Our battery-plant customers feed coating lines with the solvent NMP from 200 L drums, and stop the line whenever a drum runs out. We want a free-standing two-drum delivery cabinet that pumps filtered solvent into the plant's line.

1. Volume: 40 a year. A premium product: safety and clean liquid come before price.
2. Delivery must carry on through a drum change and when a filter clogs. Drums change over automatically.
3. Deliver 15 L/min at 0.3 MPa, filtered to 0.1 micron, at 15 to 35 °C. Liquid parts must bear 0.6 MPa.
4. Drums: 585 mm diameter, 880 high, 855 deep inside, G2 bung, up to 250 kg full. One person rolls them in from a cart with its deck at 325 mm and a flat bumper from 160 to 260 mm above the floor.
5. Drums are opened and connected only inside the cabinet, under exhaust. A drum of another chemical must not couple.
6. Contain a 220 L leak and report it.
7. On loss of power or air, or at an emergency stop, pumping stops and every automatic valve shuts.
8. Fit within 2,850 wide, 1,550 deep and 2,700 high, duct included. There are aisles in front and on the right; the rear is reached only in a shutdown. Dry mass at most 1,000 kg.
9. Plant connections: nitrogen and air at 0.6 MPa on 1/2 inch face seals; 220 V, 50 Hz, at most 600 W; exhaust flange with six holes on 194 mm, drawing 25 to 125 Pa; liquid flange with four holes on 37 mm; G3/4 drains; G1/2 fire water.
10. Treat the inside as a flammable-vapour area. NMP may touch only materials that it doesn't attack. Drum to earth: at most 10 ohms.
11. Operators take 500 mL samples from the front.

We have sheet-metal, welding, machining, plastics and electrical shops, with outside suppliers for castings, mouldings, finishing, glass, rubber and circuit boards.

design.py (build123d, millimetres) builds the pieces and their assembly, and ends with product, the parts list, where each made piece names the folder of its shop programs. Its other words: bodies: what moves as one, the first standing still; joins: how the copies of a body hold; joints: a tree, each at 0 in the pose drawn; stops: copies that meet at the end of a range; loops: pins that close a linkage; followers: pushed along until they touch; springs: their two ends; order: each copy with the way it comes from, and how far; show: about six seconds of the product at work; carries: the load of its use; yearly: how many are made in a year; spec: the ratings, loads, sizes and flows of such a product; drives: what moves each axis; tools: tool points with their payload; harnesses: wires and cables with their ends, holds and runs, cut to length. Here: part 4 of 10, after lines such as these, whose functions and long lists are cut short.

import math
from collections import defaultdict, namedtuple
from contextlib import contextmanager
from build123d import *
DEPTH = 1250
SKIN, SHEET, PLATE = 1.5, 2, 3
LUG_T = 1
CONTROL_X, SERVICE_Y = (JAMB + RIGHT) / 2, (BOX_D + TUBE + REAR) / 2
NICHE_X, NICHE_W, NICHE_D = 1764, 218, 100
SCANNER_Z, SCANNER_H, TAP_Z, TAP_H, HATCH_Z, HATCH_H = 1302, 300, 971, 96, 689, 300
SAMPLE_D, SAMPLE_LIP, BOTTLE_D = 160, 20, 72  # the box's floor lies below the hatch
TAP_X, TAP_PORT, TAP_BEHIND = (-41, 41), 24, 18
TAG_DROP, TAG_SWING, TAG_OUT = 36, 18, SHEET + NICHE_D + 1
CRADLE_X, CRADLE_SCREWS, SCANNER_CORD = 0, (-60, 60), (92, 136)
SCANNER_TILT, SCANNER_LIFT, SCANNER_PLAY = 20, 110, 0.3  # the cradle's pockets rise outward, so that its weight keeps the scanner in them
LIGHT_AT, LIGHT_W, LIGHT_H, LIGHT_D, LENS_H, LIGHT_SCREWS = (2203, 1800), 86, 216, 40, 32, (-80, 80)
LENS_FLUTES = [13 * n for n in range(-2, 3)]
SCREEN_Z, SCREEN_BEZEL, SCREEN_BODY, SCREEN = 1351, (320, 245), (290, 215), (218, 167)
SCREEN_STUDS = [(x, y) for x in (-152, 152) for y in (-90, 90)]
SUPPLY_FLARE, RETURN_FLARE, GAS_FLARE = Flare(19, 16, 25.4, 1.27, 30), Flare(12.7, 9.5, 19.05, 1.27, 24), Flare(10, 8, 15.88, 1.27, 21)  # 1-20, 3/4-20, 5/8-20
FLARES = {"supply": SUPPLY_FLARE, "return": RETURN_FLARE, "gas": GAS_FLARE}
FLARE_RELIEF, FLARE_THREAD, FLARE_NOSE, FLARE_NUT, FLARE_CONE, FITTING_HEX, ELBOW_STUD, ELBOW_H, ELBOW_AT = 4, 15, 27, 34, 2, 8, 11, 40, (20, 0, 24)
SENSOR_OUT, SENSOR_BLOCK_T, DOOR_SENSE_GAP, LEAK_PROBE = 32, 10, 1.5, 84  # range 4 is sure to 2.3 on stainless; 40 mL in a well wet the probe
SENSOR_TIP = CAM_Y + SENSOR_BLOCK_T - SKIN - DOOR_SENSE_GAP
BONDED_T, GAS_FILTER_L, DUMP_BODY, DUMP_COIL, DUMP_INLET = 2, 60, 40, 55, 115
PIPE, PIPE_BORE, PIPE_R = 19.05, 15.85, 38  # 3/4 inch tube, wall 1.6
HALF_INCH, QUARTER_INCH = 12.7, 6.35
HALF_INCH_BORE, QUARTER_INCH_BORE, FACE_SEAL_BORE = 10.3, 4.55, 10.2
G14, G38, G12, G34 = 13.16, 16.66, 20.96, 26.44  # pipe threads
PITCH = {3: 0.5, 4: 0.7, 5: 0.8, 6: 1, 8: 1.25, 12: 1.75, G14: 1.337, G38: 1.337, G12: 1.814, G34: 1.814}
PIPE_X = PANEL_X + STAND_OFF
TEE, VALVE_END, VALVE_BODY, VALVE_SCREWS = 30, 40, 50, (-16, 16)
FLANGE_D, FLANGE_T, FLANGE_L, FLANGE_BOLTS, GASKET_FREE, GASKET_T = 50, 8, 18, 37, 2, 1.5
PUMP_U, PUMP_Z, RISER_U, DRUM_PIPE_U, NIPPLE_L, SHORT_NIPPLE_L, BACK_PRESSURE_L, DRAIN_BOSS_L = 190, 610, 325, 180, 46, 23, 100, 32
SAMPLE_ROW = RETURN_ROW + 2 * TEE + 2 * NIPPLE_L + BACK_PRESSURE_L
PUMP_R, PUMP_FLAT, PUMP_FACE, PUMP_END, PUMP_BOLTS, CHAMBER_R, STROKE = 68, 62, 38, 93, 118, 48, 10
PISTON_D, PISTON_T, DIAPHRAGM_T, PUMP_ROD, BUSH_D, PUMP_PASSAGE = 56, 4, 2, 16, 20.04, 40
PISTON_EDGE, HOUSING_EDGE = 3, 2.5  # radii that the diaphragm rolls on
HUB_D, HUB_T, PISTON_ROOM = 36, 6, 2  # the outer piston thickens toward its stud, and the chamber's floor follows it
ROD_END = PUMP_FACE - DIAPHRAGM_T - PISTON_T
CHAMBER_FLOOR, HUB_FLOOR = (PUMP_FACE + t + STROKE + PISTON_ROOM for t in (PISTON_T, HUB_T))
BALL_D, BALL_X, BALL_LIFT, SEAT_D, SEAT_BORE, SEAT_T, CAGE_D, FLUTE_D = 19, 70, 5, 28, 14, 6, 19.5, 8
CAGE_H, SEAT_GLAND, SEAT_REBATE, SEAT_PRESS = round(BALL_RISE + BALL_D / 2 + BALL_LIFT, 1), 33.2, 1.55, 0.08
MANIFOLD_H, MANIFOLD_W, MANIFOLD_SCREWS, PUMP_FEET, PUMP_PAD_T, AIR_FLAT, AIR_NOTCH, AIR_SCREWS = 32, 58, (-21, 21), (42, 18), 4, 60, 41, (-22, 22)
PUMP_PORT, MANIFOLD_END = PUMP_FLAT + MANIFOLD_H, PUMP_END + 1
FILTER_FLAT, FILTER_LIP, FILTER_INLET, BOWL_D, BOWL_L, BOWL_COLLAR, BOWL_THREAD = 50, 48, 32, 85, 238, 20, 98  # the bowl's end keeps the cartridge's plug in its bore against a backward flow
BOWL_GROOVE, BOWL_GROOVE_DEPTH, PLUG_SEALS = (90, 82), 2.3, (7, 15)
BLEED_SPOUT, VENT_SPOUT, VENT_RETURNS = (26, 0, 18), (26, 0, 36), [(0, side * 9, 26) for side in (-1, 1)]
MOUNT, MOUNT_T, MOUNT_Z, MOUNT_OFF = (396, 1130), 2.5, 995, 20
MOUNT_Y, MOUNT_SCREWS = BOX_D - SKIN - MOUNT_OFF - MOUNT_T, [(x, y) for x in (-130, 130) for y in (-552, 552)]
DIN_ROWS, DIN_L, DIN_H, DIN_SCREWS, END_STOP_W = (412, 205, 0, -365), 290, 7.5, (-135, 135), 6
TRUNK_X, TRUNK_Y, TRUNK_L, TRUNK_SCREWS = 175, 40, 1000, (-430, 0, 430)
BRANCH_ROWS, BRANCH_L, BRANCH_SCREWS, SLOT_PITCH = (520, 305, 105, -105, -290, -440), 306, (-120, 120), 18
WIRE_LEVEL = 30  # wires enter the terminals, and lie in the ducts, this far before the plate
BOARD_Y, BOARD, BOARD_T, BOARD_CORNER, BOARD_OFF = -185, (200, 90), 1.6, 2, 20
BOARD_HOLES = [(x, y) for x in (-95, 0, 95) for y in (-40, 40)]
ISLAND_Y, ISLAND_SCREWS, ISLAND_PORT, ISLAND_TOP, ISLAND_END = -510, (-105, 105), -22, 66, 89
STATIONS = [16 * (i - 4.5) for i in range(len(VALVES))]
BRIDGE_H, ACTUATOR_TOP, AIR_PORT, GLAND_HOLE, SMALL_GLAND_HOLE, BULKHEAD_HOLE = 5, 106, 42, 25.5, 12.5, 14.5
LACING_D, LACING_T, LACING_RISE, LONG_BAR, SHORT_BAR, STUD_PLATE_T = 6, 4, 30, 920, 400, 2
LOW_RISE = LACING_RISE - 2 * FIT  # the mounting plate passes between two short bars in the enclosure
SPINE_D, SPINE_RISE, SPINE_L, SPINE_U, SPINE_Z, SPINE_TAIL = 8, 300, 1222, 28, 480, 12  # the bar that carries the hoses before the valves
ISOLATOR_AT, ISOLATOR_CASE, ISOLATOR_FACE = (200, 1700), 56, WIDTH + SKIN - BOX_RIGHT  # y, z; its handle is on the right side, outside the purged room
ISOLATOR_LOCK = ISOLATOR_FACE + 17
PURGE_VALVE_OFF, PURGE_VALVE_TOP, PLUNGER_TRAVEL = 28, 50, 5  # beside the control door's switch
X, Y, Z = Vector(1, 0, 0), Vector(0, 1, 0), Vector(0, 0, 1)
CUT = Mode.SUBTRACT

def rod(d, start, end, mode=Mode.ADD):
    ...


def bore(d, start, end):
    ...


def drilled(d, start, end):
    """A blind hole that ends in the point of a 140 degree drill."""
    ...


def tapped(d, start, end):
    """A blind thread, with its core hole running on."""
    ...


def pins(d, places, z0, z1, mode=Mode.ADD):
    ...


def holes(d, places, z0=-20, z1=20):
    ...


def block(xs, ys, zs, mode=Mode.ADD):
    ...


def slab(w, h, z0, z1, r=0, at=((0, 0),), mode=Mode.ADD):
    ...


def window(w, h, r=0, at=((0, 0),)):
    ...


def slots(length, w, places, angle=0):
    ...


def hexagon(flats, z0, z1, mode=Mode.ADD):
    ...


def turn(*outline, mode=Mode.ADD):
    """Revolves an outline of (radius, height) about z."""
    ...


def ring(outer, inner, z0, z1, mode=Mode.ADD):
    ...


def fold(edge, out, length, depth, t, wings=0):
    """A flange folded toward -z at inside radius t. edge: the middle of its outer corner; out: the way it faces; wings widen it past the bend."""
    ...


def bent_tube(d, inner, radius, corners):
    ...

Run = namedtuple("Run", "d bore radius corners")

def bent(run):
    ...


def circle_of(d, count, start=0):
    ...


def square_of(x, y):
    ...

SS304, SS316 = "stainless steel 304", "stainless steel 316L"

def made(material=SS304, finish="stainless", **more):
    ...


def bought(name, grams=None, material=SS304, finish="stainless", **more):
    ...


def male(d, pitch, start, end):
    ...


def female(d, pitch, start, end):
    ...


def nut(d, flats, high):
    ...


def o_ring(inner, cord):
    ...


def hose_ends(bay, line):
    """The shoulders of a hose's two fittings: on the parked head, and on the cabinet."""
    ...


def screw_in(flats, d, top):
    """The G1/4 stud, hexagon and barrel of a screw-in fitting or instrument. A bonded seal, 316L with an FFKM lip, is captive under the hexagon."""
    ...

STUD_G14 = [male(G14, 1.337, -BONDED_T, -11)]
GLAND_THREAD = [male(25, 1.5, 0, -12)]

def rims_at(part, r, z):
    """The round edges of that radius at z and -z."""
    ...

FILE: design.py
@made("aluminium 6061-T6", "dark grey anodised")
def make_air_housing():
    with BuildPart() as part:
        floor, rim = ROD_END - STROKE, PUMP_FACE - DIAPHRAGM_T
        half = [(10, floor - 0.5), (10.5, floor), (38, floor), (CHAMBER_R, rim - 4), (CHAMBER_R, rim), (53.2, rim), (53.2, PUMP_FACE), (PUMP_R, PUMP_FACE)]
        turn(*half, *((r, -z) for r, z in reversed(half)))
        fillet(rims_at(part, CHAMBER_R, rim), HOUSING_EDGE)
        slab(2 * PUMP_R + 2, 2 * PUMP_FLAT - 2, -PUMP_FACE, PUMP_FACE, mode=Mode.INTERSECT)
        block((AIR_FLAT, PUMP_R), (-40, 40), (-AIR_NOTCH / 2, AIR_NOTCH / 2), CUT)
        for side in (-1, 1):
            for x, y in circle_of(PUMP_BOLTS, 6):
                tapped(6, (x, y, side * PUMP_FACE), (x, y, side * (PUMP_FACE - 11.5)))
            drilled(6, (AIR_FLAT, 0, side * 10), (28, 0, side * 10))  # air to each chamber
            bore(5, (33, 0, side * 10), (33, 0, side * floor))
        for y in AIR_SCREWS:
            tapped(6, (AIR_FLAT, y, 0), (AIR_FLAT - 12, y, 0))
    return part.part


@made("bronze CuSn12", "bronze")
def make_rod_bush():
    with BuildPart() as part:
        turn((PUMP_ROD / 2, 2), (9.7, 2), (BUSH_D / 2, 3), (BUSH_D / 2, ROD_END - STROKE), (PUMP_ROD / 2, ROD_END - STROKE))
    return part.part


@bought("ORING 15.5x2.5", None, "rubber EPDM", "black rubber")
def make_rod_seal():
    return o_ring(15.5, 2.5)


@made(SS316, threads=[female(8, 1.25, side * ROD_END, side * (ROD_END - 16)) for side in (-1, 1)])
def make_pump_rod():
    with BuildPart() as part:
        rod(PUMP_ROD - 0.06, -ROD_END, ROD_END)
        chamfer(part.edges().filter_by(GeomType.CIRCLE), 1)
        for side in (-1, 1):
            tapped(8, side * ROD_END, side * (ROD_END - 16))
    return part.part


@made(SS316)
def make_inner_piston():
    with BuildPart() as part:
        ring(PISTON_D, 8.2, ROD_END, ROD_END + PISTON_T)
        fillet(rims_at(part, PISTON_D / 2, ROD_END + PISTON_T), PISTON_EDGE)
    return part.part


@made(SS316, threads=[male(8, 1.25, ROD_END - 13, ROD_END + 2)])
def make_outer_piston():
    with BuildPart() as part:
        top = PUMP_FACE + HUB_T
        turn((0, ROD_END - 13), (3.2, ROD_END - 13), (4, ROD_END - 12.2), (4, PUMP_FACE), (PISTON_D / 2, PUMP_FACE), (PISTON_D / 2, PUMP_FACE + PISTON_T - 0.5), (HUB_D / 2, top), (0, top))
        fillet(rims_at(part, PISTON_D / 2, PUMP_FACE), PISTON_EDGE)
        holes(4, [(-14, 0), (14, 0)], top - 2.5, top)  # for a pin spanner
    return part.part


@bought("pump diaphragm 106, PTFE faced, convoluted", 28, "rubber FFKM", "white rubber", flexible=True)
def make_pump_diaphragm():
    with BuildPart() as part:
        with BuildSketch(Plane.XZ):
            with Locations((38, PUMP_FACE - DIAPHRAGM_T)):
                Circle(8)
                Rectangle(16, 8, align=(Align.CENTER, Align.MIN), mode=Mode.INTERSECT)
            with Locations((3.85, PUMP_FACE - DIAPHRAGM_T)):  # the hub is stretched over the piston's stud
                Rectangle(49.15, DIAPHRAGM_T, align=Align.MIN)
            with Locations((38, PUMP_FACE - DIAPHRAGM_T)):
                Circle(6.8, mode=CUT)
        revolve(axis=Axis.Z)
        for outer, inner in ((106, 101), (26, 20)):  # sealing beads at rim and hub
            ring(outer, inner, PUMP_FACE - DIAPHRAGM_T - 0.2, PUMP_FACE + 0.2)
    return part.part


FLUTES = circle_of(18, 4)


def ball_cage(seat):
    """Four lands guide the ball; the liquid passes in the flutes between them."""
    for d, places in ((CAGE_D, [(0, 0)]), (FLUTE_D, FLUTES)):
        for x, y in places:
            bore(d, seat.from_local_coords((x, y, 0)), seat.from_local_coords((x, y, CAGE_H)))

@made(SS316)
def make_liquid_housing():
    with BuildPart() as part:
        turn((CHAMBER_R, PUMP_FACE), (PUMP_R, PUMP_FACE), (PUMP_R, PUMP_END - 2), (PUMP_R - 2, PUMP_END), (24, PUMP_END), (20, CHAMBER_FLOOR + 8), (0, CHAMBER_FLOOR + 8),
             (0, HUB_FLOOR), (HUB_D / 2, HUB_FLOOR), (PISTON_D / 2 - 2, CHAMBER_FLOOR), (40, CHAMBER_FLOOR), (CHAMBER_R, CHAMBER_FLOOR - 8))
        fillet(rims_at(part, CHAMBER_R, PUMP_FACE), HOUSING_EDGE)
        slab(2 * PUMP_R + 2, 2 * PUMP_FLAT, 0, PUMP_END, mode=Mode.INTERSECT)
        holes(6.6, circle_of(PUMP_BOLTS, 6), PUMP_FACE, PUMP_END)
        for side in (-1, 1):
            bore(SEAT_D, (0, side * PUMP_FLAT, BALL_X), (0, side * (PUMP_FLAT - SEAT_T), BALL_X))
            bore(SEAT_GLAND, (0, side * PUMP_FLAT, BALL_X), (0, side * (PUMP_FLAT - SEAT_REBATE), BALL_X))  # round the seat, the O-ring is squeezed between housing and manifold
            for x in MANIFOLD_SCREWS:
                tapped(6, (x, side * PUMP_FLAT, BALL_X), (x, side * (PUMP_FLAT - 12), BALL_X))
        ball_cage(Plane((0, SEAT_T - PUMP_FLAT, BALL_X), x_dir=X, z_dir=Y))
        drilled(SEAT_BORE, (0, PUMP_FLAT, BALL_X), (0, 31, BALL_X))
        holes(13, [(0, side * PUMP_PASSAGE) for side in (-1, 1)], PUMP_FACE, BALL_X - 2)  # from the chamber to each check valve
    return part.part


@made("PTFE", "white plastic")
def make_ball_seat():
    with BuildPart() as part:
        ring(SEAT_D + SEAT_PRESS, SEAT_BORE, 0, SEAT_T)
    return part.part


@bought("ORING 28x2", None, "rubber FFKM", "black rubber")
def make_seat_seal():
    return o_ring(SEAT_D, 2)


@bought("PTFE valve ball 19", 8, "PTFE", "white plastic")
def make_check_ball():
    with BuildPart() as part:
        Sphere(BALL_D / 2)
    return part.part


@made(SS316)
def make_pump_manifold():
    with BuildPart() as part:
        slab(2 * MANIFOLD_END, MANIFOLD_W, 0, MANIFOLD_H)
        chamfer(part.edges().filter_by(Axis.Z), 8)
        for side in (-1, 1):
            ball_cage(Plane((side * BALL_X, 0, 0), x_dir=X, z_dir=Z))
        bore(SEAT_BORE, (-BALL_X, 0, 12), (MANIFOLD_END, 0, 12))
        tapped(G38, (MANIFOLD_END, 0, 12), (MANIFOLD_END - 11.5, 0, 12))
        bore(13.5, 12, MANIFOLD_H)
        screws = square_of(BALL_X, MANIFOLD_SCREWS[1])
        holes(6.6, screws, 0, MANIFOLD_H)
        holes(11, screws, MANIFOLD_H - 7, MANIFOLD_H)
        for d, deep, places in ((5, 8, circle_of(FLANGE_BOLTS, 4, 45)), (6, 11, square_of(*PUMP_FEET))):
            for x, y in places:
                tapped(d, (x, y, MANIFOLD_H), (x, y, MANIFOLD_H - deep))
    return part.part


@bought("screw plug G3/8, PTFE seal", 22, SS316, threads=[male(G38, 1.337, 0, -9)])
def make_screw_plug():
    with BuildPart() as part:
        rod(G38, -9, 0)
        rod(22, 0, 3)
        hexagon(8, -3, 3, CUT)
    return part.part


@bought("5/2 solenoid spool valve, sub-base, spring return, silencer, Ex m, 24 V 2 W", 260, "aluminium 6061-T6", "aluminium")
def make_pump_air_valve():
    with BuildPart() as part:
        slab(40, 60, 0, 26, 3)
        block((-14, 14), (30, 66), (2, 26))  # solenoid
        rod(12, (0, 50, 26), (0, 50, 38))
        rod(14, 26, AIR_PORT)
        rod(18, (0, -30, 14), (0, -58, 14))  # silencer
        holes(6.6, [(0, y) for y in AIR_SCREWS], 0, 26)
        bore(6, 10, AIR_PORT)
        holes(6, [(-10, 0), (10, 0)], 0, 16)
        bore(5, (-10, 0, 13), (10, 0, 13))
    return part.part


@bought("pulsation dampener 0.35 L, PTFE diaphragm, gas charged, flange 50", 2100, SS316, threads=[female(5, 0.8, (x, y, 0), (x, y, 9)) for x, y in circle_of(FLANGE_BOLTS, 4, 45)])
def make_dampener():
    with BuildPart() as part:
        turn((8, 0), (27, 0), (27, 14), (48, 34), (48, 56), (54, 56), (54, 72), (48, 72), (48, 94), (24, 114), (6, 114), (6, 132), (0, 132), (0, 62), (44, 62), (44, 36), (8, 16))
        holes(5, circle_of(FLANGE_BOLTS, 4, 45), 0, 9)
    return part.part


# ================================================================ filters: liquid enters at +x; they stand head down, and the bowl lifts off upward
@made(SS316, threads=[male(BOWL_THREAD, 2, -FILTER_LIP, -32)])
def make_filter_head():
    with BuildPart() as part:
        rod(116, -28, 28)
        slab(2 * FILTER_FLAT, 2 * FILTER_FLAT, -28, 28, mode=Mode.INTERSECT)
        rod(BOWL_THREAD - 3, -32, -28)
        rod(BOWL_THREAD, -FILTER_LIP, -32)
        chamfer(part.edges().sort_by(Axis.Z)[0], 1.2)
        ring(*BOWL_GROOVE, -FILTER_LIP, BOWL_GROOVE_DEPTH - FILTER_LIP, CUT)
        turn((0, -FILTER_LIP), (23, -FILTER_LIP), (22, 2 - FILTER_LIP), (22, -28), (0, -28), mode=CUT)  # takes the cartridge's plug
        drilled(24, -28, 10)
        bore(PIPE_BORE, 0, (-FILTER_FLAT, 0, 0))
        drilled(PIPE_BORE, (FILTER_FLAT, 0, 0), (FILTER_INLET - 8, 0, 0))
        holes(14, [(FILTER_INLET, 0)], -FILTER_LIP, 0)
        holes(4, [(FILTER_INLET, 0)], 0, 28)
        tapped(G14, (FILTER_INLET, 0, 28), (FILTER_INLET, 0, 15))
        for side in (-1, 1):
            for y, z in circle_of(FLANGE_BOLTS, 4, 45):
                tapped(5, (side * FILTER_FLAT, y, z), (side * (FILTER_FLAT - 9), y, z))
            for z in VALVE_SCREWS:
                tapped(6, (0, side * FILTER_FLAT, z), (0, side * (FILTER_FLAT - 13), z))
    return part.part


@bought("ORING 83x3", None, "rubber FFKM", "black rubber")
def make_bowl_seal():
    return o_ring(83, 3)


@made(SS316)
def make_bowl_collar():
    with BuildPart() as part:
        turn((BOWL_D / 2 - 2, 0), (46.5, 0), (46.5, -8), (BOWL_D / 2, -8), (BOWL_D / 2, -BOWL_COLLAR), (BOWL_D / 2 - 2, -BOWL_COLLAR))
    return part.part


@made(SS316)
def make_bowl_tube():
    with BuildPart() as part:
        ring(BOWL_D, BOWL_D - 4, -BOWL_L, 0)
    return part.part


@made(SS316, threads=[female(G14, PITCH[G14], -26, -16)])
def make_bowl_bottom():
    with BuildPart() as part:
        turn((BOWL_D / 2 - 2, 0), (BOWL_D / 2, 0), (BOWL_D / 2, -10), (15, -20), (15, -26), (G14 / 2, -26), (G14 / 2, -16), (BOWL_D / 2 - 2, -6))
    return part.part


@made(SS304, threads=[female(BOWL_THREAD, 2, 0, 14)])
def make_bowl_nut():
    with BuildPart() as part:
        turn((BOWL_THREAD / 2, 14), (56, 14), (56, -14), (BOWL_D / 2 + 0.5, -14), (BOWL_D / 2 + 0.5, -8), (BOWL_THREAD / 2, -8))
        holes(8, circle_of(114, 6, 30), -14, 0)  # for a hook spanner
    return part.part


@bought("filter cartridge 10 inch, PTFE membrane 0.1 micron, plug 44", 320, "PTFE", "white plastic")
def make_filter_cartridge():
    with BuildPart() as part:
        turn((13, 20), (21.8, 20), (21.8, -8), (34, -8), (34, -262), (0, -262), (0, -252), (13, -252))
        for z in PLUG_SEALS:  # the plug carries two size 222 O-rings
            ring(46, 38.4, z - 2.3, z + 2.3, CUT)
        for z in range(-230, -20, 40):  # the open cage
            bore(10, (-34, 0, z), (34, 0, z))
    return part.part


@bought("ORING 37.7x3.53", None, "rubber FFKM", "black rubber")
def make_cartridge_seal():
    return o_ring(37.7, 3.53)


@bought("bleed valve G1/4, swivel outlet 6 compression, captive bonded seal", 75, SS316, threads=STUD_G14)
def make_bleed_valve():
    with BuildPart() as part:
        screw_in(22, 16, 28)
        hexagon(10, 28, 36)
        rod(12, BLEED_SPOUT[2], BLEED_SPOUT)
        bore(4, -11, 12)  # the needle is drawn shut between these two bores
        bore(4, BLEED_SPOUT[2], BLEED_SPOUT)
    return part.part


@bought("bleed valve G1/4 with a second, open outlet through a 0.6 orifice and check valve, swivel 6 compression, captive bonded seal", 120, SS316, threads=STUD_G14)
def make_vent_valve():
    """The lower outlet leads gas from the top of the bowl back to the drum, so that a pump primes by itself: at 0.3 MPa it passes 11 L/min of gas, or 0.25 of liquid. The needle above goes to waste."""
    with BuildPart() as part:
        screw_in(22, 16, 46)
        hexagon(10, 46, 54)
        for spout in (BLEED_SPOUT, VENT_SPOUT):
            rod(12, spout[2], spout)
        bore(4, -11, 30)
        bore(0.6, BLEED_SPOUT[2], BLEED_SPOUT)
        bore(4, (4, 0, BLEED_SPOUT[2]), BLEED_SPOUT)
        bore(4, VENT_SPOUT[2], VENT_SPOUT)
    return part.part


@bought("run fitting, 3/4 weld ends, with two 6 compression branches", 150, SS316)
def make_vent_return():
    with BuildPart() as part:
        rod(PIPE, -X * NIPPLE_L / 2, X * NIPPLE_L / 2)
        slab(18, 34, -11, 14, 2)
        for x, y, top in VENT_RETURNS:
            pins(14, [(x, y)], 14, top)
            holes(4, [(x, y)], 0, top)
        bore(PIPE_BORE, -X * NIPPLE_L / 2, X * NIPPLE_L / 2)
    return part.part


# ================================================================ sampling
SAMPLE_COCK, SAMPLE_NEEDLE = "panel angle plug valve 1/4 compression", "panel angle needle valve 1/4 compression"
TAP_THREADS, STEM_THREAD = [male(16, 1, 0, 12)], [male(5, 0.8, 32, 40)]


def tap_body(stem):
    with BuildPart() as part:
        slab(24, 24, -32, 0, 3)
        rod(16, 0, 12)
        hexagon(14, -46, -32)
        rod(14, -TAP_BEHIND, (0, TAP_PORT, -TAP_BEHIND))
        bore(stem, -24, 12)
        bore(4, -46, -24)
        bore(QUARTER_INCH, -46, -36)
        bore(4, -TAP_BEHIND, (0, TAP_PORT, -TAP_BEHIND))
        bore(QUARTER_INCH, (0, TAP_PORT - 10, -TAP_BEHIND), (0, TAP_PORT, -TAP_BEHIND))
        bore(12, -10.1, -5.9 if stem > 8 else -4)  # room for the stem's collar
    return part.part


def tap_stem():
    rod(8, -12, 32)
    rod(11.8, -10, -6)
    rod(5, 32, 40)


@bought(SAMPLE_COCK, 150, SS316, threads=TAP_THREADS)
def make_sample_cock():
    return tap_body(8.06)


@bought(SAMPLE_COCK, 25, SS316, threads=STEM_THREAD)
def make_sample_cock_plug():
    with BuildPart() as part:
        tap_stem()
        rod(8, -23.95, -12)
        bore(4, -24, 3 - TAP_BEHIND)
        bore(3.8, -TAP_BEHIND, (5, 0, -TAP_BEHIND))
    return part.part


@bought("wing handle M5", 8, "PA6", "light grey plastic", threads=[female(5, 0.8, 32, 40)])
def make_sample_cock_handle():
    with BuildPart() as part:
        rod(24, 32, 42)
        with BuildSketch(Plane.XY.offset(36)):
            Ellipse(26, 8)
        extrude(amount=14)
        bore(5, 32, 41)
    return part.part


@bought(SAMPLE_NEEDLE, 150, SS316, threads=[*TAP_THREADS, female(8, 1, -4, 12)])
def make_sample_valve():
    return tap_body(8)


@bought(SAMPLE_NEEDLE, 25, SS316, threads=[*STEM_THREAD, male(8, 1, -6, 12)])
def make_sample_valve_needle():
    with BuildPart() as part:
        tap_stem()
        rod(5, -24, -12)
    return part.part


@bought("round knob 36, M5", 16, "bakelite", "black plastic", threads=[female(5, 0.8, 32, 40)])
def make_sample_valve_knob():
    with BuildPart() as part:
        turn((2.5, 32), (10, 32), (18, 38), (18, 48), (15, 51), (0, 51), (0, 41), (2.5, 41))
    return part.part


@bought("panel nut M16 x 1", 7, threads=[female(16, 1, 0, 4)])
def make_tap_nut():
    return nut(16, 21, 4)


SAMPLE_LINK = Run(QUARTER_INCH, QUARTER_INCH_BORE, 20, [(TAP_X[0], 0, -36), (TAP_X[0], 0, -80), (TAP_X[1], 0, -80), (TAP_X[1], 0, -36)])


@made(SS316)
def make_sample_link():
    return bent(SAMPLE_LINK)


@made(SS316)
def make_sample_spout():
    with BuildPart() as part:
        ring(QUARTER_INCH, QUARTER_INCH_BORE, -240, 0)
    return part.part


@bought("conductive PFA hose 1/4, 1050 long", 42, "PFA", "grey plastic", flexible=True)
def make_sample_hose():
    with BuildPart() as part:
        x, y = NICHE_X + TAP_X[0], SHEET + NICHE_D + TAP_BEHIND
        bent_tube(QUARTER_INCH, 4, 40, [(PIPE_X - 36 - BONDED_T, SERVICE_Y, SAMPLE_ROW), (1900, SERVICE_Y, SAMPLE_ROW), (1900, 420, SAMPLE_ROW), (x, 260, 1100), (x, y, 1100), (x, y, TAP_Z + TAP_PORT - 10)])
    return part.part


@bought("PFA sample bottle 500 mL", 110, "PFA", "white plastic", prop=True)
def make_sample_bottle():
    with BuildPart() as part:
        turn((0, 0), (BOTTLE_D / 2, 0), (BOTTLE_D / 2, 125), (16, 150), (16, 170), (14.5, 170), (14.5, 149.5), (34.5, 124.5), (34.5, 2), (0, 2))
    return part.part


@made("PP", "white plastic")
def make_valve_tag():
    with BuildPart() as part:
        slab(34, 54, 0, 1, 3, [(0, -21)])
        holes(4, [(0, 0)])
    return part.part


@bought("stainless tag wire 1 x 260", 1.3, flexible=True)
def make_tag_wire():
    collar, eye, low = SKIN + 2, 6 - TAG_DROP, -TAG_DROP - 8
    with BuildPart() as part:
        with BuildLine():
            FilletPolyline((0, -12.7, collar), (0, low, collar), (0, low, TAG_OUT - 30), (0, eye, TAG_OUT - 4.5), radius=8)
        with BuildSketch(Plane((0, -12.7, collar), z_dir=Y)):
            Circle(0.45)
        sweep()
        with Locations((0, 0, collar)):
            Torus(12.65, 0.5)
        with Locations(Plane((0, eye, TAG_OUT), x_dir=Y, z_dir=X)):
            Torus(4.5, 0.5)
    return part.part


@made("PP", "yellow plastic")
def make_status_tag():
    with BuildPart() as part:
        with BuildSketch():
            Polygon((0, 6), (0, -90), (15, -90), (22, -68), (15, -42), (15, 6), align=None)
            mirror(about=Plane.YZ)
        extrude(amount=-1)
        holes(4, [(0, 0)])
    return part.part


# ================================================================ front instruments
SCANNER = "intrinsically safe cordless barcode scanner with its wall cradle, RS-232, 24 V 5 W"
SCANNER_WAY = Z.rotate(Axis.X, -SCANNER_TILT)
NOSE_SEAT, HEEL_SEAT = (Plane((0, y, z), x_dir=X, z_dir=SCANNER_WAY) for y, z in ((27, 17), (-100, 17)))  # the floors of the two pockets
SCANNER_NOSE, SCANNER_HEEL, SCANNER_CROWN, CRADLE_TOP = (32, 22), (24, 14), 78, 92
POCKET_WALL, POCKET_LEAD = 18, 0.5  # straight so far, then each pocket widens at this slope to lead the scanner in
# place along the loft, half width, half depth, and where the middle of the depth lies
CRADLE_ROWS = [(-119, 13, 42, 0), (-114, 24, 48, 0), (-104, 30, 48, 0), (-89, 33, 38, 0), (-69, 31, 25, 0), (-47, 30, 22, 0), (-25, 32, 25, 0), (-3, 36, 37, 0),
               (20, 41, 43, 0), (43, 43, 42, 0), (62, 40, 39, 0), (77, 33, 35, 0), (87, 23, 30, 0), (CRADLE_TOP, 12, 24, 0)]
SCANNER_HEAD_ROWS = [(0, 30, 20, 0), (13, 31, 21, 0), (26, 31.5, 21.5, 0), (39, 33, 28, 1), (52, 36, 37, 2), (63, 35.5, 37.5, 1), (72, 32, 33, -1), (SCANNER_CROWN, 27, 27, -3)]
SCANNER_GRIP_ROWS = [(-92, 17, 13, 42), (-70, 20, 16, 49), (-47, 19, 16.5, 56), (-24, 20, 17, 62), (0, 23, 17, 67), (22, 27, 17, 70), (42, 28, 15, 71)]
SCANNER_FOOT_ROWS = [(0, 22, 12, 0), (12, 23.5, 13.5, 0), (24, 23.5, 13.5, 0), (35, 23, 13.5, 0.5), (43, 20, 11.5, 1), (47, 14, 7, 1)]
ALONG_Y = Plane((0, 0, 0), x_dir=-X, z_dir=Y)


def oval_loft(plane, rows):
    with BuildPart() as part:
        for place, half_width, half_depth, middle in rows:
            with BuildSketch(plane.offset(place)):
                with Locations((0, middle)):
                    Ellipse(half_width, half_depth)
        loft()
    return part.part


@bought(SCANNER, 240, "ABS", "black plastic", threads=[female(4, 0.7, (0, y, 0), (0, y, 8)) for y in CRADLE_SCREWS])
def make_scanner_cradle():
    """A pocket above takes the scanner's nose and a cup below hooks its foot; the waist between is low, for the fingers."""
    with BuildPart() as part:
        for y, half_width, high, _ in CRADLE_ROWS:
            with BuildSketch(ALONG_Y.offset(y)):
                RectangleRounded(2 * half_width, 2 * high, 0.45 * min(half_width, high))
        loft()
        split(bisect_by=Plane.XY)
        for seat, size in ((NOSE_SEAT, SCANNER_NOSE), (HEEL_SEAT, SCANNER_HEEL)):
            for floor, lead_in in ((0, 0), (POCKET_WALL, POCKET_LEAD)):
                add(oval_loft(seat, [(floor + rise, *(half + SCANNER_PLAY + rise * lead_in for half in size), 0) for rise in (0, 2 * POCKET_WALL)]), mode=CUT)
        holes(4, [(0, y) for y in CRADLE_SCREWS], 0, 8)
    return part.part


@bought(SCANNER, 215, "ABS", "black plastic")
def make_scanner():
    """A pistol grip with a round head; it hangs with its window toward the wall."""
    crown = NOSE_SEAT.location * Pos(0, SCANNER_HEAD_ROWS[-1][3], SCANNER_CROWN)
    with BuildPart() as cap:  # the domed crown, with its lamp
        turn((0, -1), (24, -1), (24, 3), (0, 3))
        fillet(cap.edges().sort_by(Axis.Z)[-1], 2.8)
        rod(16, 3, 5)
        fillet(cap.edges().sort_by(Axis.Z)[-1], 1.8)
    with BuildPart() as part:
        for plane, rows in ((NOSE_SEAT, SCANNER_HEAD_ROWS), (ALONG_Y, SCANNER_GRIP_ROWS), (HEEL_SEAT, SCANNER_FOOT_ROWS)):
            add(oval_loft(plane, rows))
        add(crown * cap.part)
        with BuildSketch(NOSE_SEAT):  # the sunk window
            RectangleRounded(42, 22, 8)
        extrude(amount=4, mode=CUT)
        with BuildSketch(Plane.YZ) as trigger:
            Polygon((-26, 52), (-20, 39), (-6, 44), (10, 46), (10, 60), align=None)
            fillet(trigger.vertices(), 3)
        extrude(amount=7, both=True)
    return part.part


@bought("rubber grommet 12 x 5", 1, "rubber EPDM", "black rubber")
def make_cord_grommet():
    with BuildPart() as part:
        turn((2.5, -SKIN - 1.5), (7, -SKIN - 1.5), (7, -SKIN), (6, -SKIN), (6, 0), (8, 0), (8, 2), (2.5, 2))
    return part.part


SIGNAL_LIGHT = "wall-mounted signal light, red amber green, clear cover, LED 24 V 4 W"


def light_body(y0, y1, grow=0, edge=0):
    """A length of the light's half-round section."""
    with BuildPart() as part:
        with BuildSketch(Plane.XZ.offset(-y1)):
            Ellipse(LIGHT_W / 2 + 2 * grow, LIGHT_D + grow)
        extrude(amount=y1 - y0)
        if edge:
            fillet(part.edges().filter_by(GeomType.ELLIPSE), edge)
        block((-LIGHT_W, LIGHT_W), (y0, y1), (-LIGHT_W, 0), CUT)
    return part.part


def light_lens():
    with BuildPart() as part:
        add(light_body(-LENS_H / 2, LENS_H / 2))
        slab(LIGHT_W, LENS_H, 0, 8, mode=CUT)
        for x in LENS_FLUTES:
            crest = LIGHT_D * math.sqrt(1 - (2 * x / LIGHT_W) ** 2) + 1.5
            bore(6, (x, -LENS_H, crest), (x, LENS_H, crest))
    return part.part


@bought(SIGNAL_LIGHT, 260, "ABS", "#e6e2d2 plastic", threads=[female(4, 0.7, (0, y, 0), (0, y, 8)) for y in LIGHT_SCREWS])
def make_signal_light():
    with BuildPart() as part:
        add(light_body(-LIGHT_H / 2, LIGHT_H / 2, edge=10))
        slab(LIGHT_W, 3 * LENS_H, 8, LIGHT_D, mode=CUT)
        holes(4, [(0, y) for y in LIGHT_SCREWS], 0, 8)
    return part.part


@bought(SIGNAL_LIGHT, 25, "PC", "#7a2a28 plastic")
def make_red_lens():
    return light_lens()


@bought(SIGNAL_LIGHT, 25, "PC", "#ffb020 plastic")
def make_amber_lens():
    return light_lens()


@bought(SIGNAL_LIGHT, 25, "PC", "#25e08a plastic")
def make_green_lens():
    return light_lens()


@bought(SIGNAL_LIGHT, 90, "PC", "clear")
def make_light_cover():
    with BuildPart() as part:
        add(light_body(-LIGHT_H / 2 - 20, LIGHT_H / 2 + 20, 9, 32))
        with Locations((0, 0, 1.5)):
            add(light_body(-LIGHT_H / 2 - 17, LIGHT_H / 2 + 17, 6, 30), mode=CUT)
        slab(LIGHT_W, LIGHT_H, 0, 2, 8, mode=CUT)
    return part.part


TOUCH_PANEL = "touch panel 10.4 inch, stainless bezel, 24 V 15 W"


@bought(TOUCH_PANEL, 2600, threads=[male(4, 0.7, (x, y, 0), (x, y, -8)) for x, y in SCREEN_STUDS])
def make_touch_panel():
    with BuildPart() as part:
        slab(*SCREEN_BEZEL, 0, 5, 4)
        chamfer(part.edges().group_by(Axis.Z)[-1], 2)
        slab(*SCREEN_BODY, -50, 0, 3)
        slab(*SCREEN, 2, 5, mode=CUT)
        pins(4, SCREEN_STUDS, -8, 0)
    return part.part


@bought(TOUCH_PANEL, 180, "PC", "#2a5fd8 plastic")
def make_touch_screen():
    with BuildPart() as part:
        slab(*SCREEN, 2, 4)
    return part.part


def panel_unit(collar, depth, seat=0):
    """The body of a 22 mm control unit, with the pocket that its head runs in."""
    with BuildPart() as part:
        turn((0, -14), (11, -14), (11, seat), (14.75, seat), (14.75, collar - 1), (13.75, collar), (0, collar))
        slab(15, 15, -depth, -14)
        bore(23, collar - 6, collar)
    return part.part


def push_unit(collar, travel, seat=0):
    with BuildPart() as part:
        add(panel_unit(collar, 47, seat))
        bore(8.1, -2, collar)
        bore(12.1, -5 - travel, -2)
    return part.part


UNIT_THREAD = [male(22, 1.5, 0, -14)]
POWER_LAMP, BUZZER, RESET_BUTTON = "signal lamp 22 mm, white, LED 24 V", "panel buzzer 22 mm, 24 V", "lit push button 22 mm, amber, 1 NO, 24 V"
STOP_BUTTON = "emergency stop button 22 mm, 40 mm head, twist release, 2 NC, slim"


@bought(POWER_LAMP, 18, "PA6", "chrome", threads=UNIT_THREAD)
def make_power_lamp():
    return panel_unit(9, 40)


@bought(POWER_LAMP, 4, "PC", "white plastic")
def make_power_lamp_lens():
    with BuildPart() as part:
        turn((0, 3), (11.5, 3), (11.5, 9), (14, 9), (13.5, 14), (9, 17), (0, 18))
    return part.part


@bought(BUZZER, 22, "PA6", "black plastic", threads=UNIT_THREAD)
def make_buzzer():
    with BuildPart() as part:
        add(panel_unit(14, 40))
        rod(23, 8, 13)
        holes(2, [(0, 0), *circle_of(12, 6)], 10, 13)
    return part.part


@bought(RESET_BUTTON, 35, "PA6", "chrome", threads=UNIT_THREAD)
def make_reset_button():
    return push_unit(11, 3)


@bought(RESET_BUTTON, 5, "PC", "#e8a040 plastic")
def make_reset_button_cap():
    with BuildPart() as part:
        turn((0, -5), (6, -5), (6, -2), (4, -2), (4, 9), (11.4, 9), (11.4, 15), (0, 16))
    return part.part


@bought(STOP_BUTTON, 42, "PA6", "black plastic", threads=UNIT_THREAD)
def make_stop_button():
    return push_unit(13, 5, 2)


@bought(STOP_BUTTON, 14, "PA6", "#a01c30 plastic")
def make_stop_button_head():
    with BuildPart() as part:
        turn((0, -5), (6, -5), (6, -2), (4, -2), (4, 12.5), (11.4, 12.5), (11.4, 22), (20, 24), (20, 33), (14, 38), (0, 39))
    return part.part


@bought("guard ring 74 for a 22 mm stop button", 30, "PC", "dark grey plastic")
def make_stop_guard():
    with BuildPart() as part:
        turn((11.15, 0), (30, 0), (37, 8), (37, 36), (34.5, 36), (34.5, 9), (29, 2), (11.15, 2))
    return part.part


@bought("fixing ring M22 x 1.5", 4, "PA6", "grey plastic", threads=[female(22, 1.5, 0, 6)])
def make_button_nut():
    with BuildPart() as part:
        ring(29, 22, 0, 6)
    return part.part


# ================================================================ electrics
TRUNK_HOLES = [(TRUNK_X, TRUNK_Y + y) for y in TRUNK_SCREWS] + [(x, y) for y in BRANCH_ROWS for x in BRANCH_SCREWS]
DIN_HOLES = [(x, y) for y in DIN_ROWS for x in DIN_SCREWS]


@made("galvanised steel DX51D", "zinc steel")
def make_mounting_plate():
    with BuildPart() as part:
        slab(*MOUNT, -MOUNT_T, 0, 5)
        holes(7, MOUNT_SCREWS)
        holes(4, TRUNK_HOLES + DIN_HOLES)
        holes(3, [(x, BOARD_Y + y) for x, y in BOARD_HOLES])
        holes(5, [(x, ISLAND_Y) for x in ISLAND_SCREWS])
    return part.part


@bought("top-hat rail 35 x 7.5, 290 long", 95, "steel DC01", "zinc steel")
def make_din_rail():
    with BuildPart() as part:
        slab(DIN_L, 27, 0, DIN_H)
        slab(DIN_L, 35, DIN_H - 1, DIN_H)
        slab(DIN_L, 25, 1, DIN_H, mode=CUT)
        holes(4.5, [(x, 0) for x in DIN_SCREWS])
    return part.part


def wiring_duct(length, screws, branches=()):
    with BuildPart() as part:
        slab(length, 40, 0, 60)
        slab(length, 37, 1.5, 60, mode=CUT)
        count = int(length / 2 - 8) // SLOT_PITCH
        slots_at = [SLOT_PITCH * i for i in range(-count, count + 1)]
        slab(10, 40, 12, 60, at=[(x, 0) for x in slots_at if all(abs(x - branch) > 30 for branch in branches)], mode=CUT)
        for x in branches:  # the fingers are broken out where another duct joins
            slab(44, 40, 12, 60, at=[(x, 0)], mode=CUT)
        slots(10, 4.5, [(x, 0) for x in screws])
    return part.part


def duct_lid(length):
    with BuildPart() as part:
        slab(length, 43, 54, 61.5)
        slab(length, 39.96, 54, 60, mode=CUT)
    return part.part


@bought("slotted wiring duct 40 x 60, 1000 long", 290, "PVC", "grey plastic")
def make_long_duct():
    return wiring_duct(TRUNK_L, TRUNK_SCREWS, [y - TRUNK_Y for y in BRANCH_ROWS])


@bought("clip-on duct lid 40, 1000 long", 105, "PVC", "grey plastic")
def make_long_duct_lid():
    return duct_lid(TRUNK_L)


@bought("slotted wiring duct 40 x 60, 306 long", 90, "PVC", "grey plastic")
def make_short_duct():
    return wiring_duct(BRANCH_L, BRANCH_SCREWS)


@bought("clip-on duct lid 40, 306 long", 32, "PVC", "grey plastic")
def make_short_duct_lid():
    return duct_lid(BRANCH_L)


# width, height, depth, and the terminals above and below from the left; "-" is a spare
Device = namedtuple("Device", "w h d above below")
OUTPUTS = [f"Q{n}" for n in range(1, 13)]
DEVICES = {
    "Mains breaker": Device(35.6, 85, 73, "L1 N1", "L2 N2"),
    "Branch breaker": Device(17.8, 85, 73, "in", "out"),
    "Power supply": Device(55, 90, 89, "V1 V2 0V", "L2 N2 PE"),
    "Safety relay": Device(90, 100, 120, "13 S11 S12 S21 S22 S33 S34 - T1 T2 - - T3 T4 - P+ P1 -", "- - 14 23 24 A1 A2 Q+ Q0 - - P2 D1 D2 L1 L2 DOOR RUN"),
    "Controller": Device(110, 100, 75, "S+ S0 RX TX - - RED AMBER GREEN COM - HORN LAMP RUN - I11 L+ M", "I1 I2 - I3 I4 - I5 I6 - I7 I8 - I9 I10 - - - -"),
    "Digital module": Device(70, 100, 75, "- - L+ M - - C+ I15", " ".join([*OUTPUTS, "I12", "I13", "I14"])),
    "Analogue module": Device(45, 100, 75, "- - L+ M - -", "F+ F0 FLOW - P+ PRESSURE"),
    "Barrier": Device(20, 110, 115, "O1 O2 R1 R2", "A+ A- B+ B-"),
    "Barrier feed": Device(20, 110, 115, "+ 0", "- -"),
    "Terminal block": Device(41.6, 48, 47, "1 2 3 4 5 6 7 8", "9 10 - - - - - 11"),
    "Earth block": Device(20.8, 48, 47, "1 2 - -", "3 - - -")}


def pole_places(w, names):
    names = names.split()
    return [(name, w * ((n + 0.5) / len(names) - 0.5)) for n, name in enumerate(names)]


def rail_foot(w):
    """Two hooks that snap behind the lips of a 35 mm top-hat rail."""
    slab(w, 35, -1, 0, mode=CUT)
    slab(w, 33.8, -5, 0, mode=CUT)


def rail_device(name, lever=0):
    """A unit for a 35 mm top-hat rail, whose front is z = 0, with a row of terminals above and below."""
    w, h, d, *rows = DEVICES[name]
    poles = [(x, side) for side, row in zip((1, -1), rows) for _, x in pole_places(w, row)]
    with BuildPart() as part:
        slab(w, h, -5, 0.7 * d - 5)
        slab(w, h / 2, -5, d - 5)
        rail_foot(w)
        slab(3, 3, 0.7 * d - 7, d, at=[(x, side * 0.4 * h) for x, side in poles], mode=CUT)
        slab(3, 12, WIRE_LEVEL - DIN_H - 1.5, WIRE_LEVEL - DIN_H + 1.5, at=[(x, side * h / 2) for x, side in poles], mode=CUT)
        if lever:
            slab(lever, 10, d - 5, d + 3, 2)
    return part.part


def rail_unit(name, grams, colour="light grey"):
    return bought(f"{name}, rail clip", grams, "PC V0", f"{colour} plastic")


ISOLATOR = "flush rotary isolating switch 2-pole 16 A 230 V, Ex de, padlockable, sealed M25 wire entry behind"


@bought(ISOLATOR, 190, "PC V0", "yellow plastic", threads=GLAND_THREAD)
def make_isolator():
    """Its case lies between enclosure and skin, and the skin's square hole keeps it from turning. The mains are switched on with the door shut, after the purge has run."""
    with BuildPart() as part:
        rod(25, -12, 0)
        slab(ISOLATOR_CASE, ISOLATOR_CASE, 0, ISOLATOR_FACE, 4)
        slab(ISOLATOR_CASE + 16, ISOLATOR_CASE + 16, ISOLATOR_FACE, ISOLATOR_FACE + 8, 6)
        ring(66, 60, ISOLATOR_FACE + 8, ISOLATOR_FACE + 24)
        bore(7, (-33, 0, ISOLATOR_LOCK), (33, 0, ISOLATOR_LOCK))
        bore(19, -12, -6)
        bore(10.1, 20, ISOLATOR_FACE + 8)
        bore(16.1, 19.95, 30.05)
    return part.part


@bought(ISOLATOR, 35, "PC V0", "red plastic")
def make_isolator_handle():
    with BuildPart() as part:
        turn((0, 20), (8, 20), (8, 30), (5, 30), (5, ISOLATOR_FACE + 9), (29, ISOLATOR_FACE + 9), (29, ISOLATOR_FACE + 12), (0, ISOLATOR_FACE + 12))
        slab(14, 56, ISOLATOR_FACE + 12, ISOLATOR_FACE + 32, 4)
        for side in (-1, 1):  # a padlock goes through here and the rim when it is off
            bore(8, (-7, side * 20, ISOLATOR_LOCK), (7, side * 20, ISOLATOR_LOCK))
            bore(7, (0, side * 20, ISOLATOR_LOCK), (0, side * 28, ISOLATOR_LOCK))
    return part.part


@rail_unit("residual-current breaker 2-pole C10 30 mA 230 V", 230)
def make_mains_breaker():
    return rail_device("Mains breaker", 30)


@rail_unit("electronic circuit breaker 24 V dc, current limiting, set from 1 to 3 A", 115)
def make_branch_breaker():
    return rail_device("Branch breaker", 12)


@rail_unit("power supply 230 V to 24 V 4.2 A 100 W", 340, "dark grey")
def make_power_supply():
    return rail_device("Power supply")


@rail_unit("configurable safety relay 24 V 3 W, two stop channels, eight trip inputs with off-delay and pulse watchdog, valve output", 450, "yellow")
def make_safety_relay():
    return rail_device("Safety relay")


@rail_unit("PLC CPU, 14 in, 10 out, RS-232, two RJ45, 24 V 12 W", 415)
def make_controller():
    return rail_device("Controller")


@rail_unit("PLC module, 8 in, 16 out, 24 V 3 W", 310)
def make_digital_module():
    return rail_device("Digital module")


@rail_unit("PLC analogue module, 4 in, sensor supply 0.3 A from its own terminals, 24 V 2 W", 180)
def make_analogue_module():
    return rail_device("Analogue module")


@rail_unit("intrinsic safety isolator, two channels with two outputs each, on a power bus, 24 V 1 W", 130, "blue")
def make_barrier():
    return rail_device("Barrier")


@rail_unit("fused feed unit for the isolators' power bus, 24 V", 100, "green")
def make_barrier_feed():
    return rail_device("Barrier feed")


@rail_unit("eight bridged terminals 2.5 mm2 24 A", 70, "grey")
def make_terminal_block():
    return rail_device("Terminal block")


@rail_unit("four earth terminals 2.5 mm2", 48, "green")
def make_earth_block():
    return rail_device("Earth block")


@rail_unit("screwless end stop", 8, "grey")
def make_rail_end_stop():
    with BuildPart() as part:
        slab(END_STOP_W, 48, -5, 28)
        chamfer(part.edges().filter_by(Axis.X).group_by(Axis.Z)[-1], 8)
        rail_foot(END_STOP_W)
    return part.part


@bought("hexagon standoff M3 x 20, male and female", 4, "brass C360", "nickel", threads=[male(3, 0.5, 0, -5), female(3, 0.5, BOARD_OFF, BOARD_OFF - 7)])
def make_board_standoff():
    with BuildPart() as part:
        hexagon(5.5, 0, BOARD_OFF)
        rod(3, -5, 0)
        bore(3, BOARD_OFF - 7, BOARD_OFF)
    return part.part


@bought("weld-on cable tie bridge 56 x 24, stainless", 17)
def make_tie_bridge():
    with BuildPart() as part:
        slab(56, 24, 0, 1.5, 4)
        slab(11, 10, 0, BRIDGE_H)
        slab(8, 10, 0, BRIDGE_H - 1.5, mode=CUT)
    return part.part


def lacing_bar(length, foot=0, rise=LACING_RISE):
    """A slotted strip that is welded on edge, or by a folded foot at one end; ties go round its outer rail."""
    with BuildPart() as part:
        high = rise + LACING_D / 2
        block((2 * LACING_T if foot else 0, length), (0, high), (-LACING_T, 0))
        window(length - foot - 4 * LACING_D, high - 2 * LACING_D, 3, [((length + foot) / 2, high / 2)])
        if foot:
            fold((0, high / 2), -X, high, foot, LACING_T)
    return part.part


@made()
def make_long_lacing_bar():
    return lacing_bar(LONG_BAR)


@made()
def make_short_lacing_bar():
    return lacing_bar(SHORT_BAR, rise=LOW_RISE)


@made()
def make_crossing_bar():
    return lacing_bar(SHORT_BAR, foot=40)


HOSE_BAR = Run(SPINE_D, 0, 2 * SPINE_D, [(0, 0, -SPINE_TAIL), (0, 0, SPINE_RISE), (SPINE_L, 0, SPINE_RISE), (SPINE_L, 0, -SPINE_TAIL)])


@made(threads=[male(SPINE_D, PITCH[SPINE_D], (x, 0, -SPINE_TAIL), (x, 0, SPINE_TAIL)) for x in (0, SPINE_L)])
def make_hose_bar():
    return bent(HOSE_BAR)


@bought("weld-on stud plate 40 x 30 with M6 stud, stainless", 22, threads=[male(6, 1, STUD_PLATE_T, STUD_PLATE_T + 14)])
def make_stud_plate():
    with BuildPart() as part:
        slab(30, 40, 0, STUD_PLATE_T, 4)
        rod(6, 0, STUD_PLATE_T + 14)
    return part.part


@bought("push-in bulkhead union 6, M14 x 1", 24, "brass C360", "nickel", threads=[male(14, 1, 0, -22)])
def make_bulkhead_union():
    with BuildPart() as part:
        rod(14, -22, 10)
        hexagon(17, 0, 4)
        bore(4, -22, 10)
    return part.part


PURGE_VALVE = "2/2 plunger valve M12 with lock nut, spring shut, 6 push-in, outlet orifice 0.9"

@bought(PURGE_VALVE, 80, "brass C360", "nickel", threads=[male(12, 1, 10, -32)])
def make_door_valve():
    """The shut control door holds it open: the purge runs without current, and stops when the door is opened. Its orifice passes 26 L/min from 0.3 MPa, and 45 from the full 0.6."""
    with BuildPart() as part:
        turn((0, -32), (6, -32), (6, 10), (10, 10), (10, 40), (6, 40), (6, PURGE_VALVE_TOP), (0, PURGE_VALVE_TOP))
        hexagon(17, 0, 4)
        bore(6.1, -32, 0)
        bore(8.1, -3 - PLUNGER_TRAVEL, 3)
        bore(4, 20, PURGE_VALVE_TOP)
        bore(0.9, 24, (10, 0, 24))
    return part.part


@bought(PURGE_VALVE, 10)
def make_door_valve_plunger():
    with BuildPart() as part:
        rod(6, -SENSOR_TIP - DOOR_SENSE_GAP, 0)
        fillet(part.edges().sort_by(Axis.Z)[0], 2)
        rod(8, -3, 0)
    return part.part


@bought("enclosure relief vent M25, opens at 200 Pa, with spark arrestor", 140, threads=GLAND_THREAD)
def make_purge_vent():
    with BuildPart() as part:
        turn((9, -12), (12.5, -12), (12.5, 8), (20, 8), (20, 40), (0, 40), (0, 37), (17, 37), (17, 12), (9, 12))
        hexagon(30, 0, 8)
        bore(18, -12, 12)
        for out in (X, Y):
            bore(10, Z * 25 - out * 20, Z * 25 + out * 20)
    return part.part


@bought("compression tee 6 with a fixing eye", 70, SS316)
def make_hose_tee():
    with BuildPart() as part:
        block((-7, 7), (-20, 20), (0, 14))
        block((0, 20), (-7, 7), (0, 14))
        block((-24, 0), (-8, 8), (0, 5))
        bore(4, (0, -20, 7), (0, 20, 7))
        bore(4, 7, (20, 0, 7))
        holes(6.6, [(-16, 0)])
    return part.part


@made("FR4", "green plastic")
def make_interface_board():
    with BuildPart() as part:
        slab(*BOARD, 0, BOARD_T, BOARD_CORNER)
        holes(3.2, BOARD_HOLES)
    return part.part


@bought("valve island, ten 3/2 solenoid pilots 24 V 0.5 W, 4 mm push-in, D-sub 15", 780, "aluminium 6061-T6", "aluminium")
def make_pilot_island():
    with BuildPart() as part:
        slab(226, 50, 0, 6, 3)
        slab(194, 70, 0, 24)
        slab(14, 70, 24, 58, at=[(x, 0) for x in STATIONS])
        pins(9, [(x, ISLAND_PORT) for x in STATIONS], 58, ISLAND_TOP)
        holes(4, [(x, ISLAND_PORT) for x in STATIONS], 56, ISLAND_TOP)
        pins(12, [(-ISLAND_END, ISLAND_PORT)], 24, 40)
        holes(6, [(-ISLAND_END, ISLAND_PORT)], 28, 40)
        holes(5.5, [(x, 0) for x in ISLAND_SCREWS])
    return part.part


# ================================================================ fitting: each copy gets its place, body, joins and step
PLACES, BODIES = defaultdict(list), {"cabinet": []}
JOINS, JOINTS, STOPS, LOOPS, DRIVES, SPRINGS, ORDER = [], [], [], [], [], [], []
BENCHES, PORTS, HOLDS, BARS = [ORDER], {}, {}, {}


def at(origin, z=Z, x=None):
    """A place with its z axis along z."""
    return Plane(origin, x_dir=x if x is not None else (Y if abs(z.X) > 0.5 else X), z_dir=z).location


def front(x=0, y=0, z=0):
    """A place that faces the viewer: x to the right, y up."""
    return at((x, y, z), -Y)


def flank(x=0, y=0, z=0):
    """A place that faces right: x to the rear, y up."""
    return at((x, y, z), X)


def spot(place, x=0, y=0, z=0):
    return (place * Pos(x, y, z)).position


def way(place, local=Z):
    return spot(place, *local) - place.position


def xyz(vector):
    return [round(v, 4) + 0.0 for v in vector]


FLIP = Rot(0, 180, 0)
FRONT_WAY, SIDE_WAY, REAR_WAY, ROOF_WAY = Y * -DEPTH, X * 900, Y * DEPTH, Z * 450  # out through a front door, the service door, the rear cover and the loft cover


def copy(piece, place, body=None, **joins):
    PLACES[piece].append(place)
    name = f"{piece}-{len(PLACES[piece])}"
    if body:
        BODIES.setdefault(body, []).append(name)
    for how, others in joins.items():
        JOINS.extend([*((other, name) if how == "weld" else (name, other)), how] for other in ([others] if isinstance(others, str) else others))
    return name


def step(names, *moves, **how):
    """moves lead from the place outward."""
    if len(moves) == 1:
        how |= {"from": xyz(moves[0].normalized()), "travel": round(moves[0].length, 1)}
    elif moves:
        how["path"] = [xyz(move) for move in moves]
    BENCHES[-1].append({"put": list(names), **how})
    return names


def fit(piece, place, *moves, body=None, **joins):
    """One copy in a step of its own; without moves it comes in along its own z axis."""
    return step([copy(piece, place, body, **joins)], *(moves or [way(place) * 70]))[0]


def fit_each(piece, place, points, z=0, flip=False, body=None, travel=70, onward=(), **joins):
    """Copies at points of one face, in one step."""
    places = [place * Pos(x, y, z) * (FLIP if flip else Pos()) for x, y in points]
    return step([copy(piece, p, body, **joins) for p in places], way(places[0]) * travel, *onward)


@contextmanager
def bench(name, *moves, **how):
    """What is fitted within is built aside, then put in as one."""
    BENCHES.append([])
    yield
    steps = BENCHES.pop()
    BENCHES[-1].append({"group": name, "steps": steps})
    step([f"@{name}"], *moves, **how)


def joint(name, kind, place, axis, span=None, on="cabinet", **more):
    JOINTS.append({"name": name, "type": kind, "on": on, "moves": name, "at": xyz(place.position), "axis": xyz(way(place, axis)), **({"range": list(span)} if span else {}), **more})


def stop(name, values, first, second):
    STOPS.extend({"joint": name, "at": value, "between": [first, second]} for value in values)


def fit_gland(place, gland_way, nut_way, piece):
    name = fit(piece, place, way(place) * 20, *gland_way)
    fit("Small gland nut" if piece == "Cord gland" else "Gland nut", place * Pos(0, 0, -SKIN) * FLIP, way(place) * -70, *nut_way)
    return name


def port(on, place, by="fitting", **more):
    """An end for a hose or cable, which leaves along the place's z axis. Round plugs are screwed to their cables after these are pulled in."""
    if by.startswith("M12"):
        more["fitted_in_place"] = True
    return {"on": on, "by": by, "at": xyz(place.position), "out": xyz(way(place)), "row": xyz(way(place, X)), **more}


GLAND_KINDS = dict.fromkeys(("gas", "hose", "sensor"), "Large") | dict.fromkeys(("instrument", "switch"), "Instrument") | {"scanner": "Cord"}


def fit_cable_gland(name, place, *ways):
    HOLDS[f"{name} gland"] = {"by": fit_gland(place, *ways, GLAND_KINDS.get(name, "Cable") + " gland"), "at": xyz(spot(place, z=8)), "along": xyz(way(place))}


def fit_bridge(name, place, sheet, body=None):
    """A tie bridge, its x axis along the bundle."""
    BARS[name] = fit("Tie bridge", place, way(place) * 20, body=body, weld=sheet), place * Pos(0, 0, BRIDGE_H), 0


def fit_bar(name, piece, place, sheet, *onward):
    """A lacing bar, its x axis along the bundle."""
    rise = LOW_RISE if piece == "Short lacing bar" else LACING_RISE
    BARS[name] = fit(piece, place * Rot(90, 0, 0) * Pos(0, 0, LACING_T / 2), way(place) * 20, *onward, weld=sheet), place * Pos(0, 0, rise), LACING_D / 2


def fit_earth_stud(name, place, sheet, *onward, body=None, piece="Weld stud"):
    """A serrated nut clamps the ring lug on bare metal; its wire leaves along the place's x axis."""
    stud = fit(piece, place, way(place) * 20, *onward, body=body, weld=sheet)
    seat = place * Pos(0, 0, STUD_PLATE_T * (piece == "Stud plate"))
    fit("Earth nut", seat * Pos(0, 0, LUG_T), way(place) * 20, *onward, body=body)
    PORTS[name] = port(stud, seat * at((0, 0, 0), X, Z), "ring M6")


def fit_sensor(name, piece, seat, *moves, by="M12 4"):
    PORTS[name] = port(fit(piece, seat, *moves), seat * Pos(0, 0, 20), by)


def washered(face):
    """The place of a fitting that is screwed down on its bonded seal in a G1/4 port."""
    return face * Pos(0, 0, BONDED_T)


def fit_flare_nut(line, bay, end, fitting, body=None):
    """One end of a drum hose."""
    shoulder = hose_ends("ab".index(bay), line)[end == "cabinet"].location
    nut = fit(f"{line.capitalize()} flare nut", shoulder, way(shoulder) * FLARE_NUT, body=body)
    PORTS[f"{line} {bay} {end}"] = port(fitting, shoulder * Pos(0, (FLARES[line].bore - GAS_FLARE.bore) / 2, FLARE_NUT), drawn=nut)
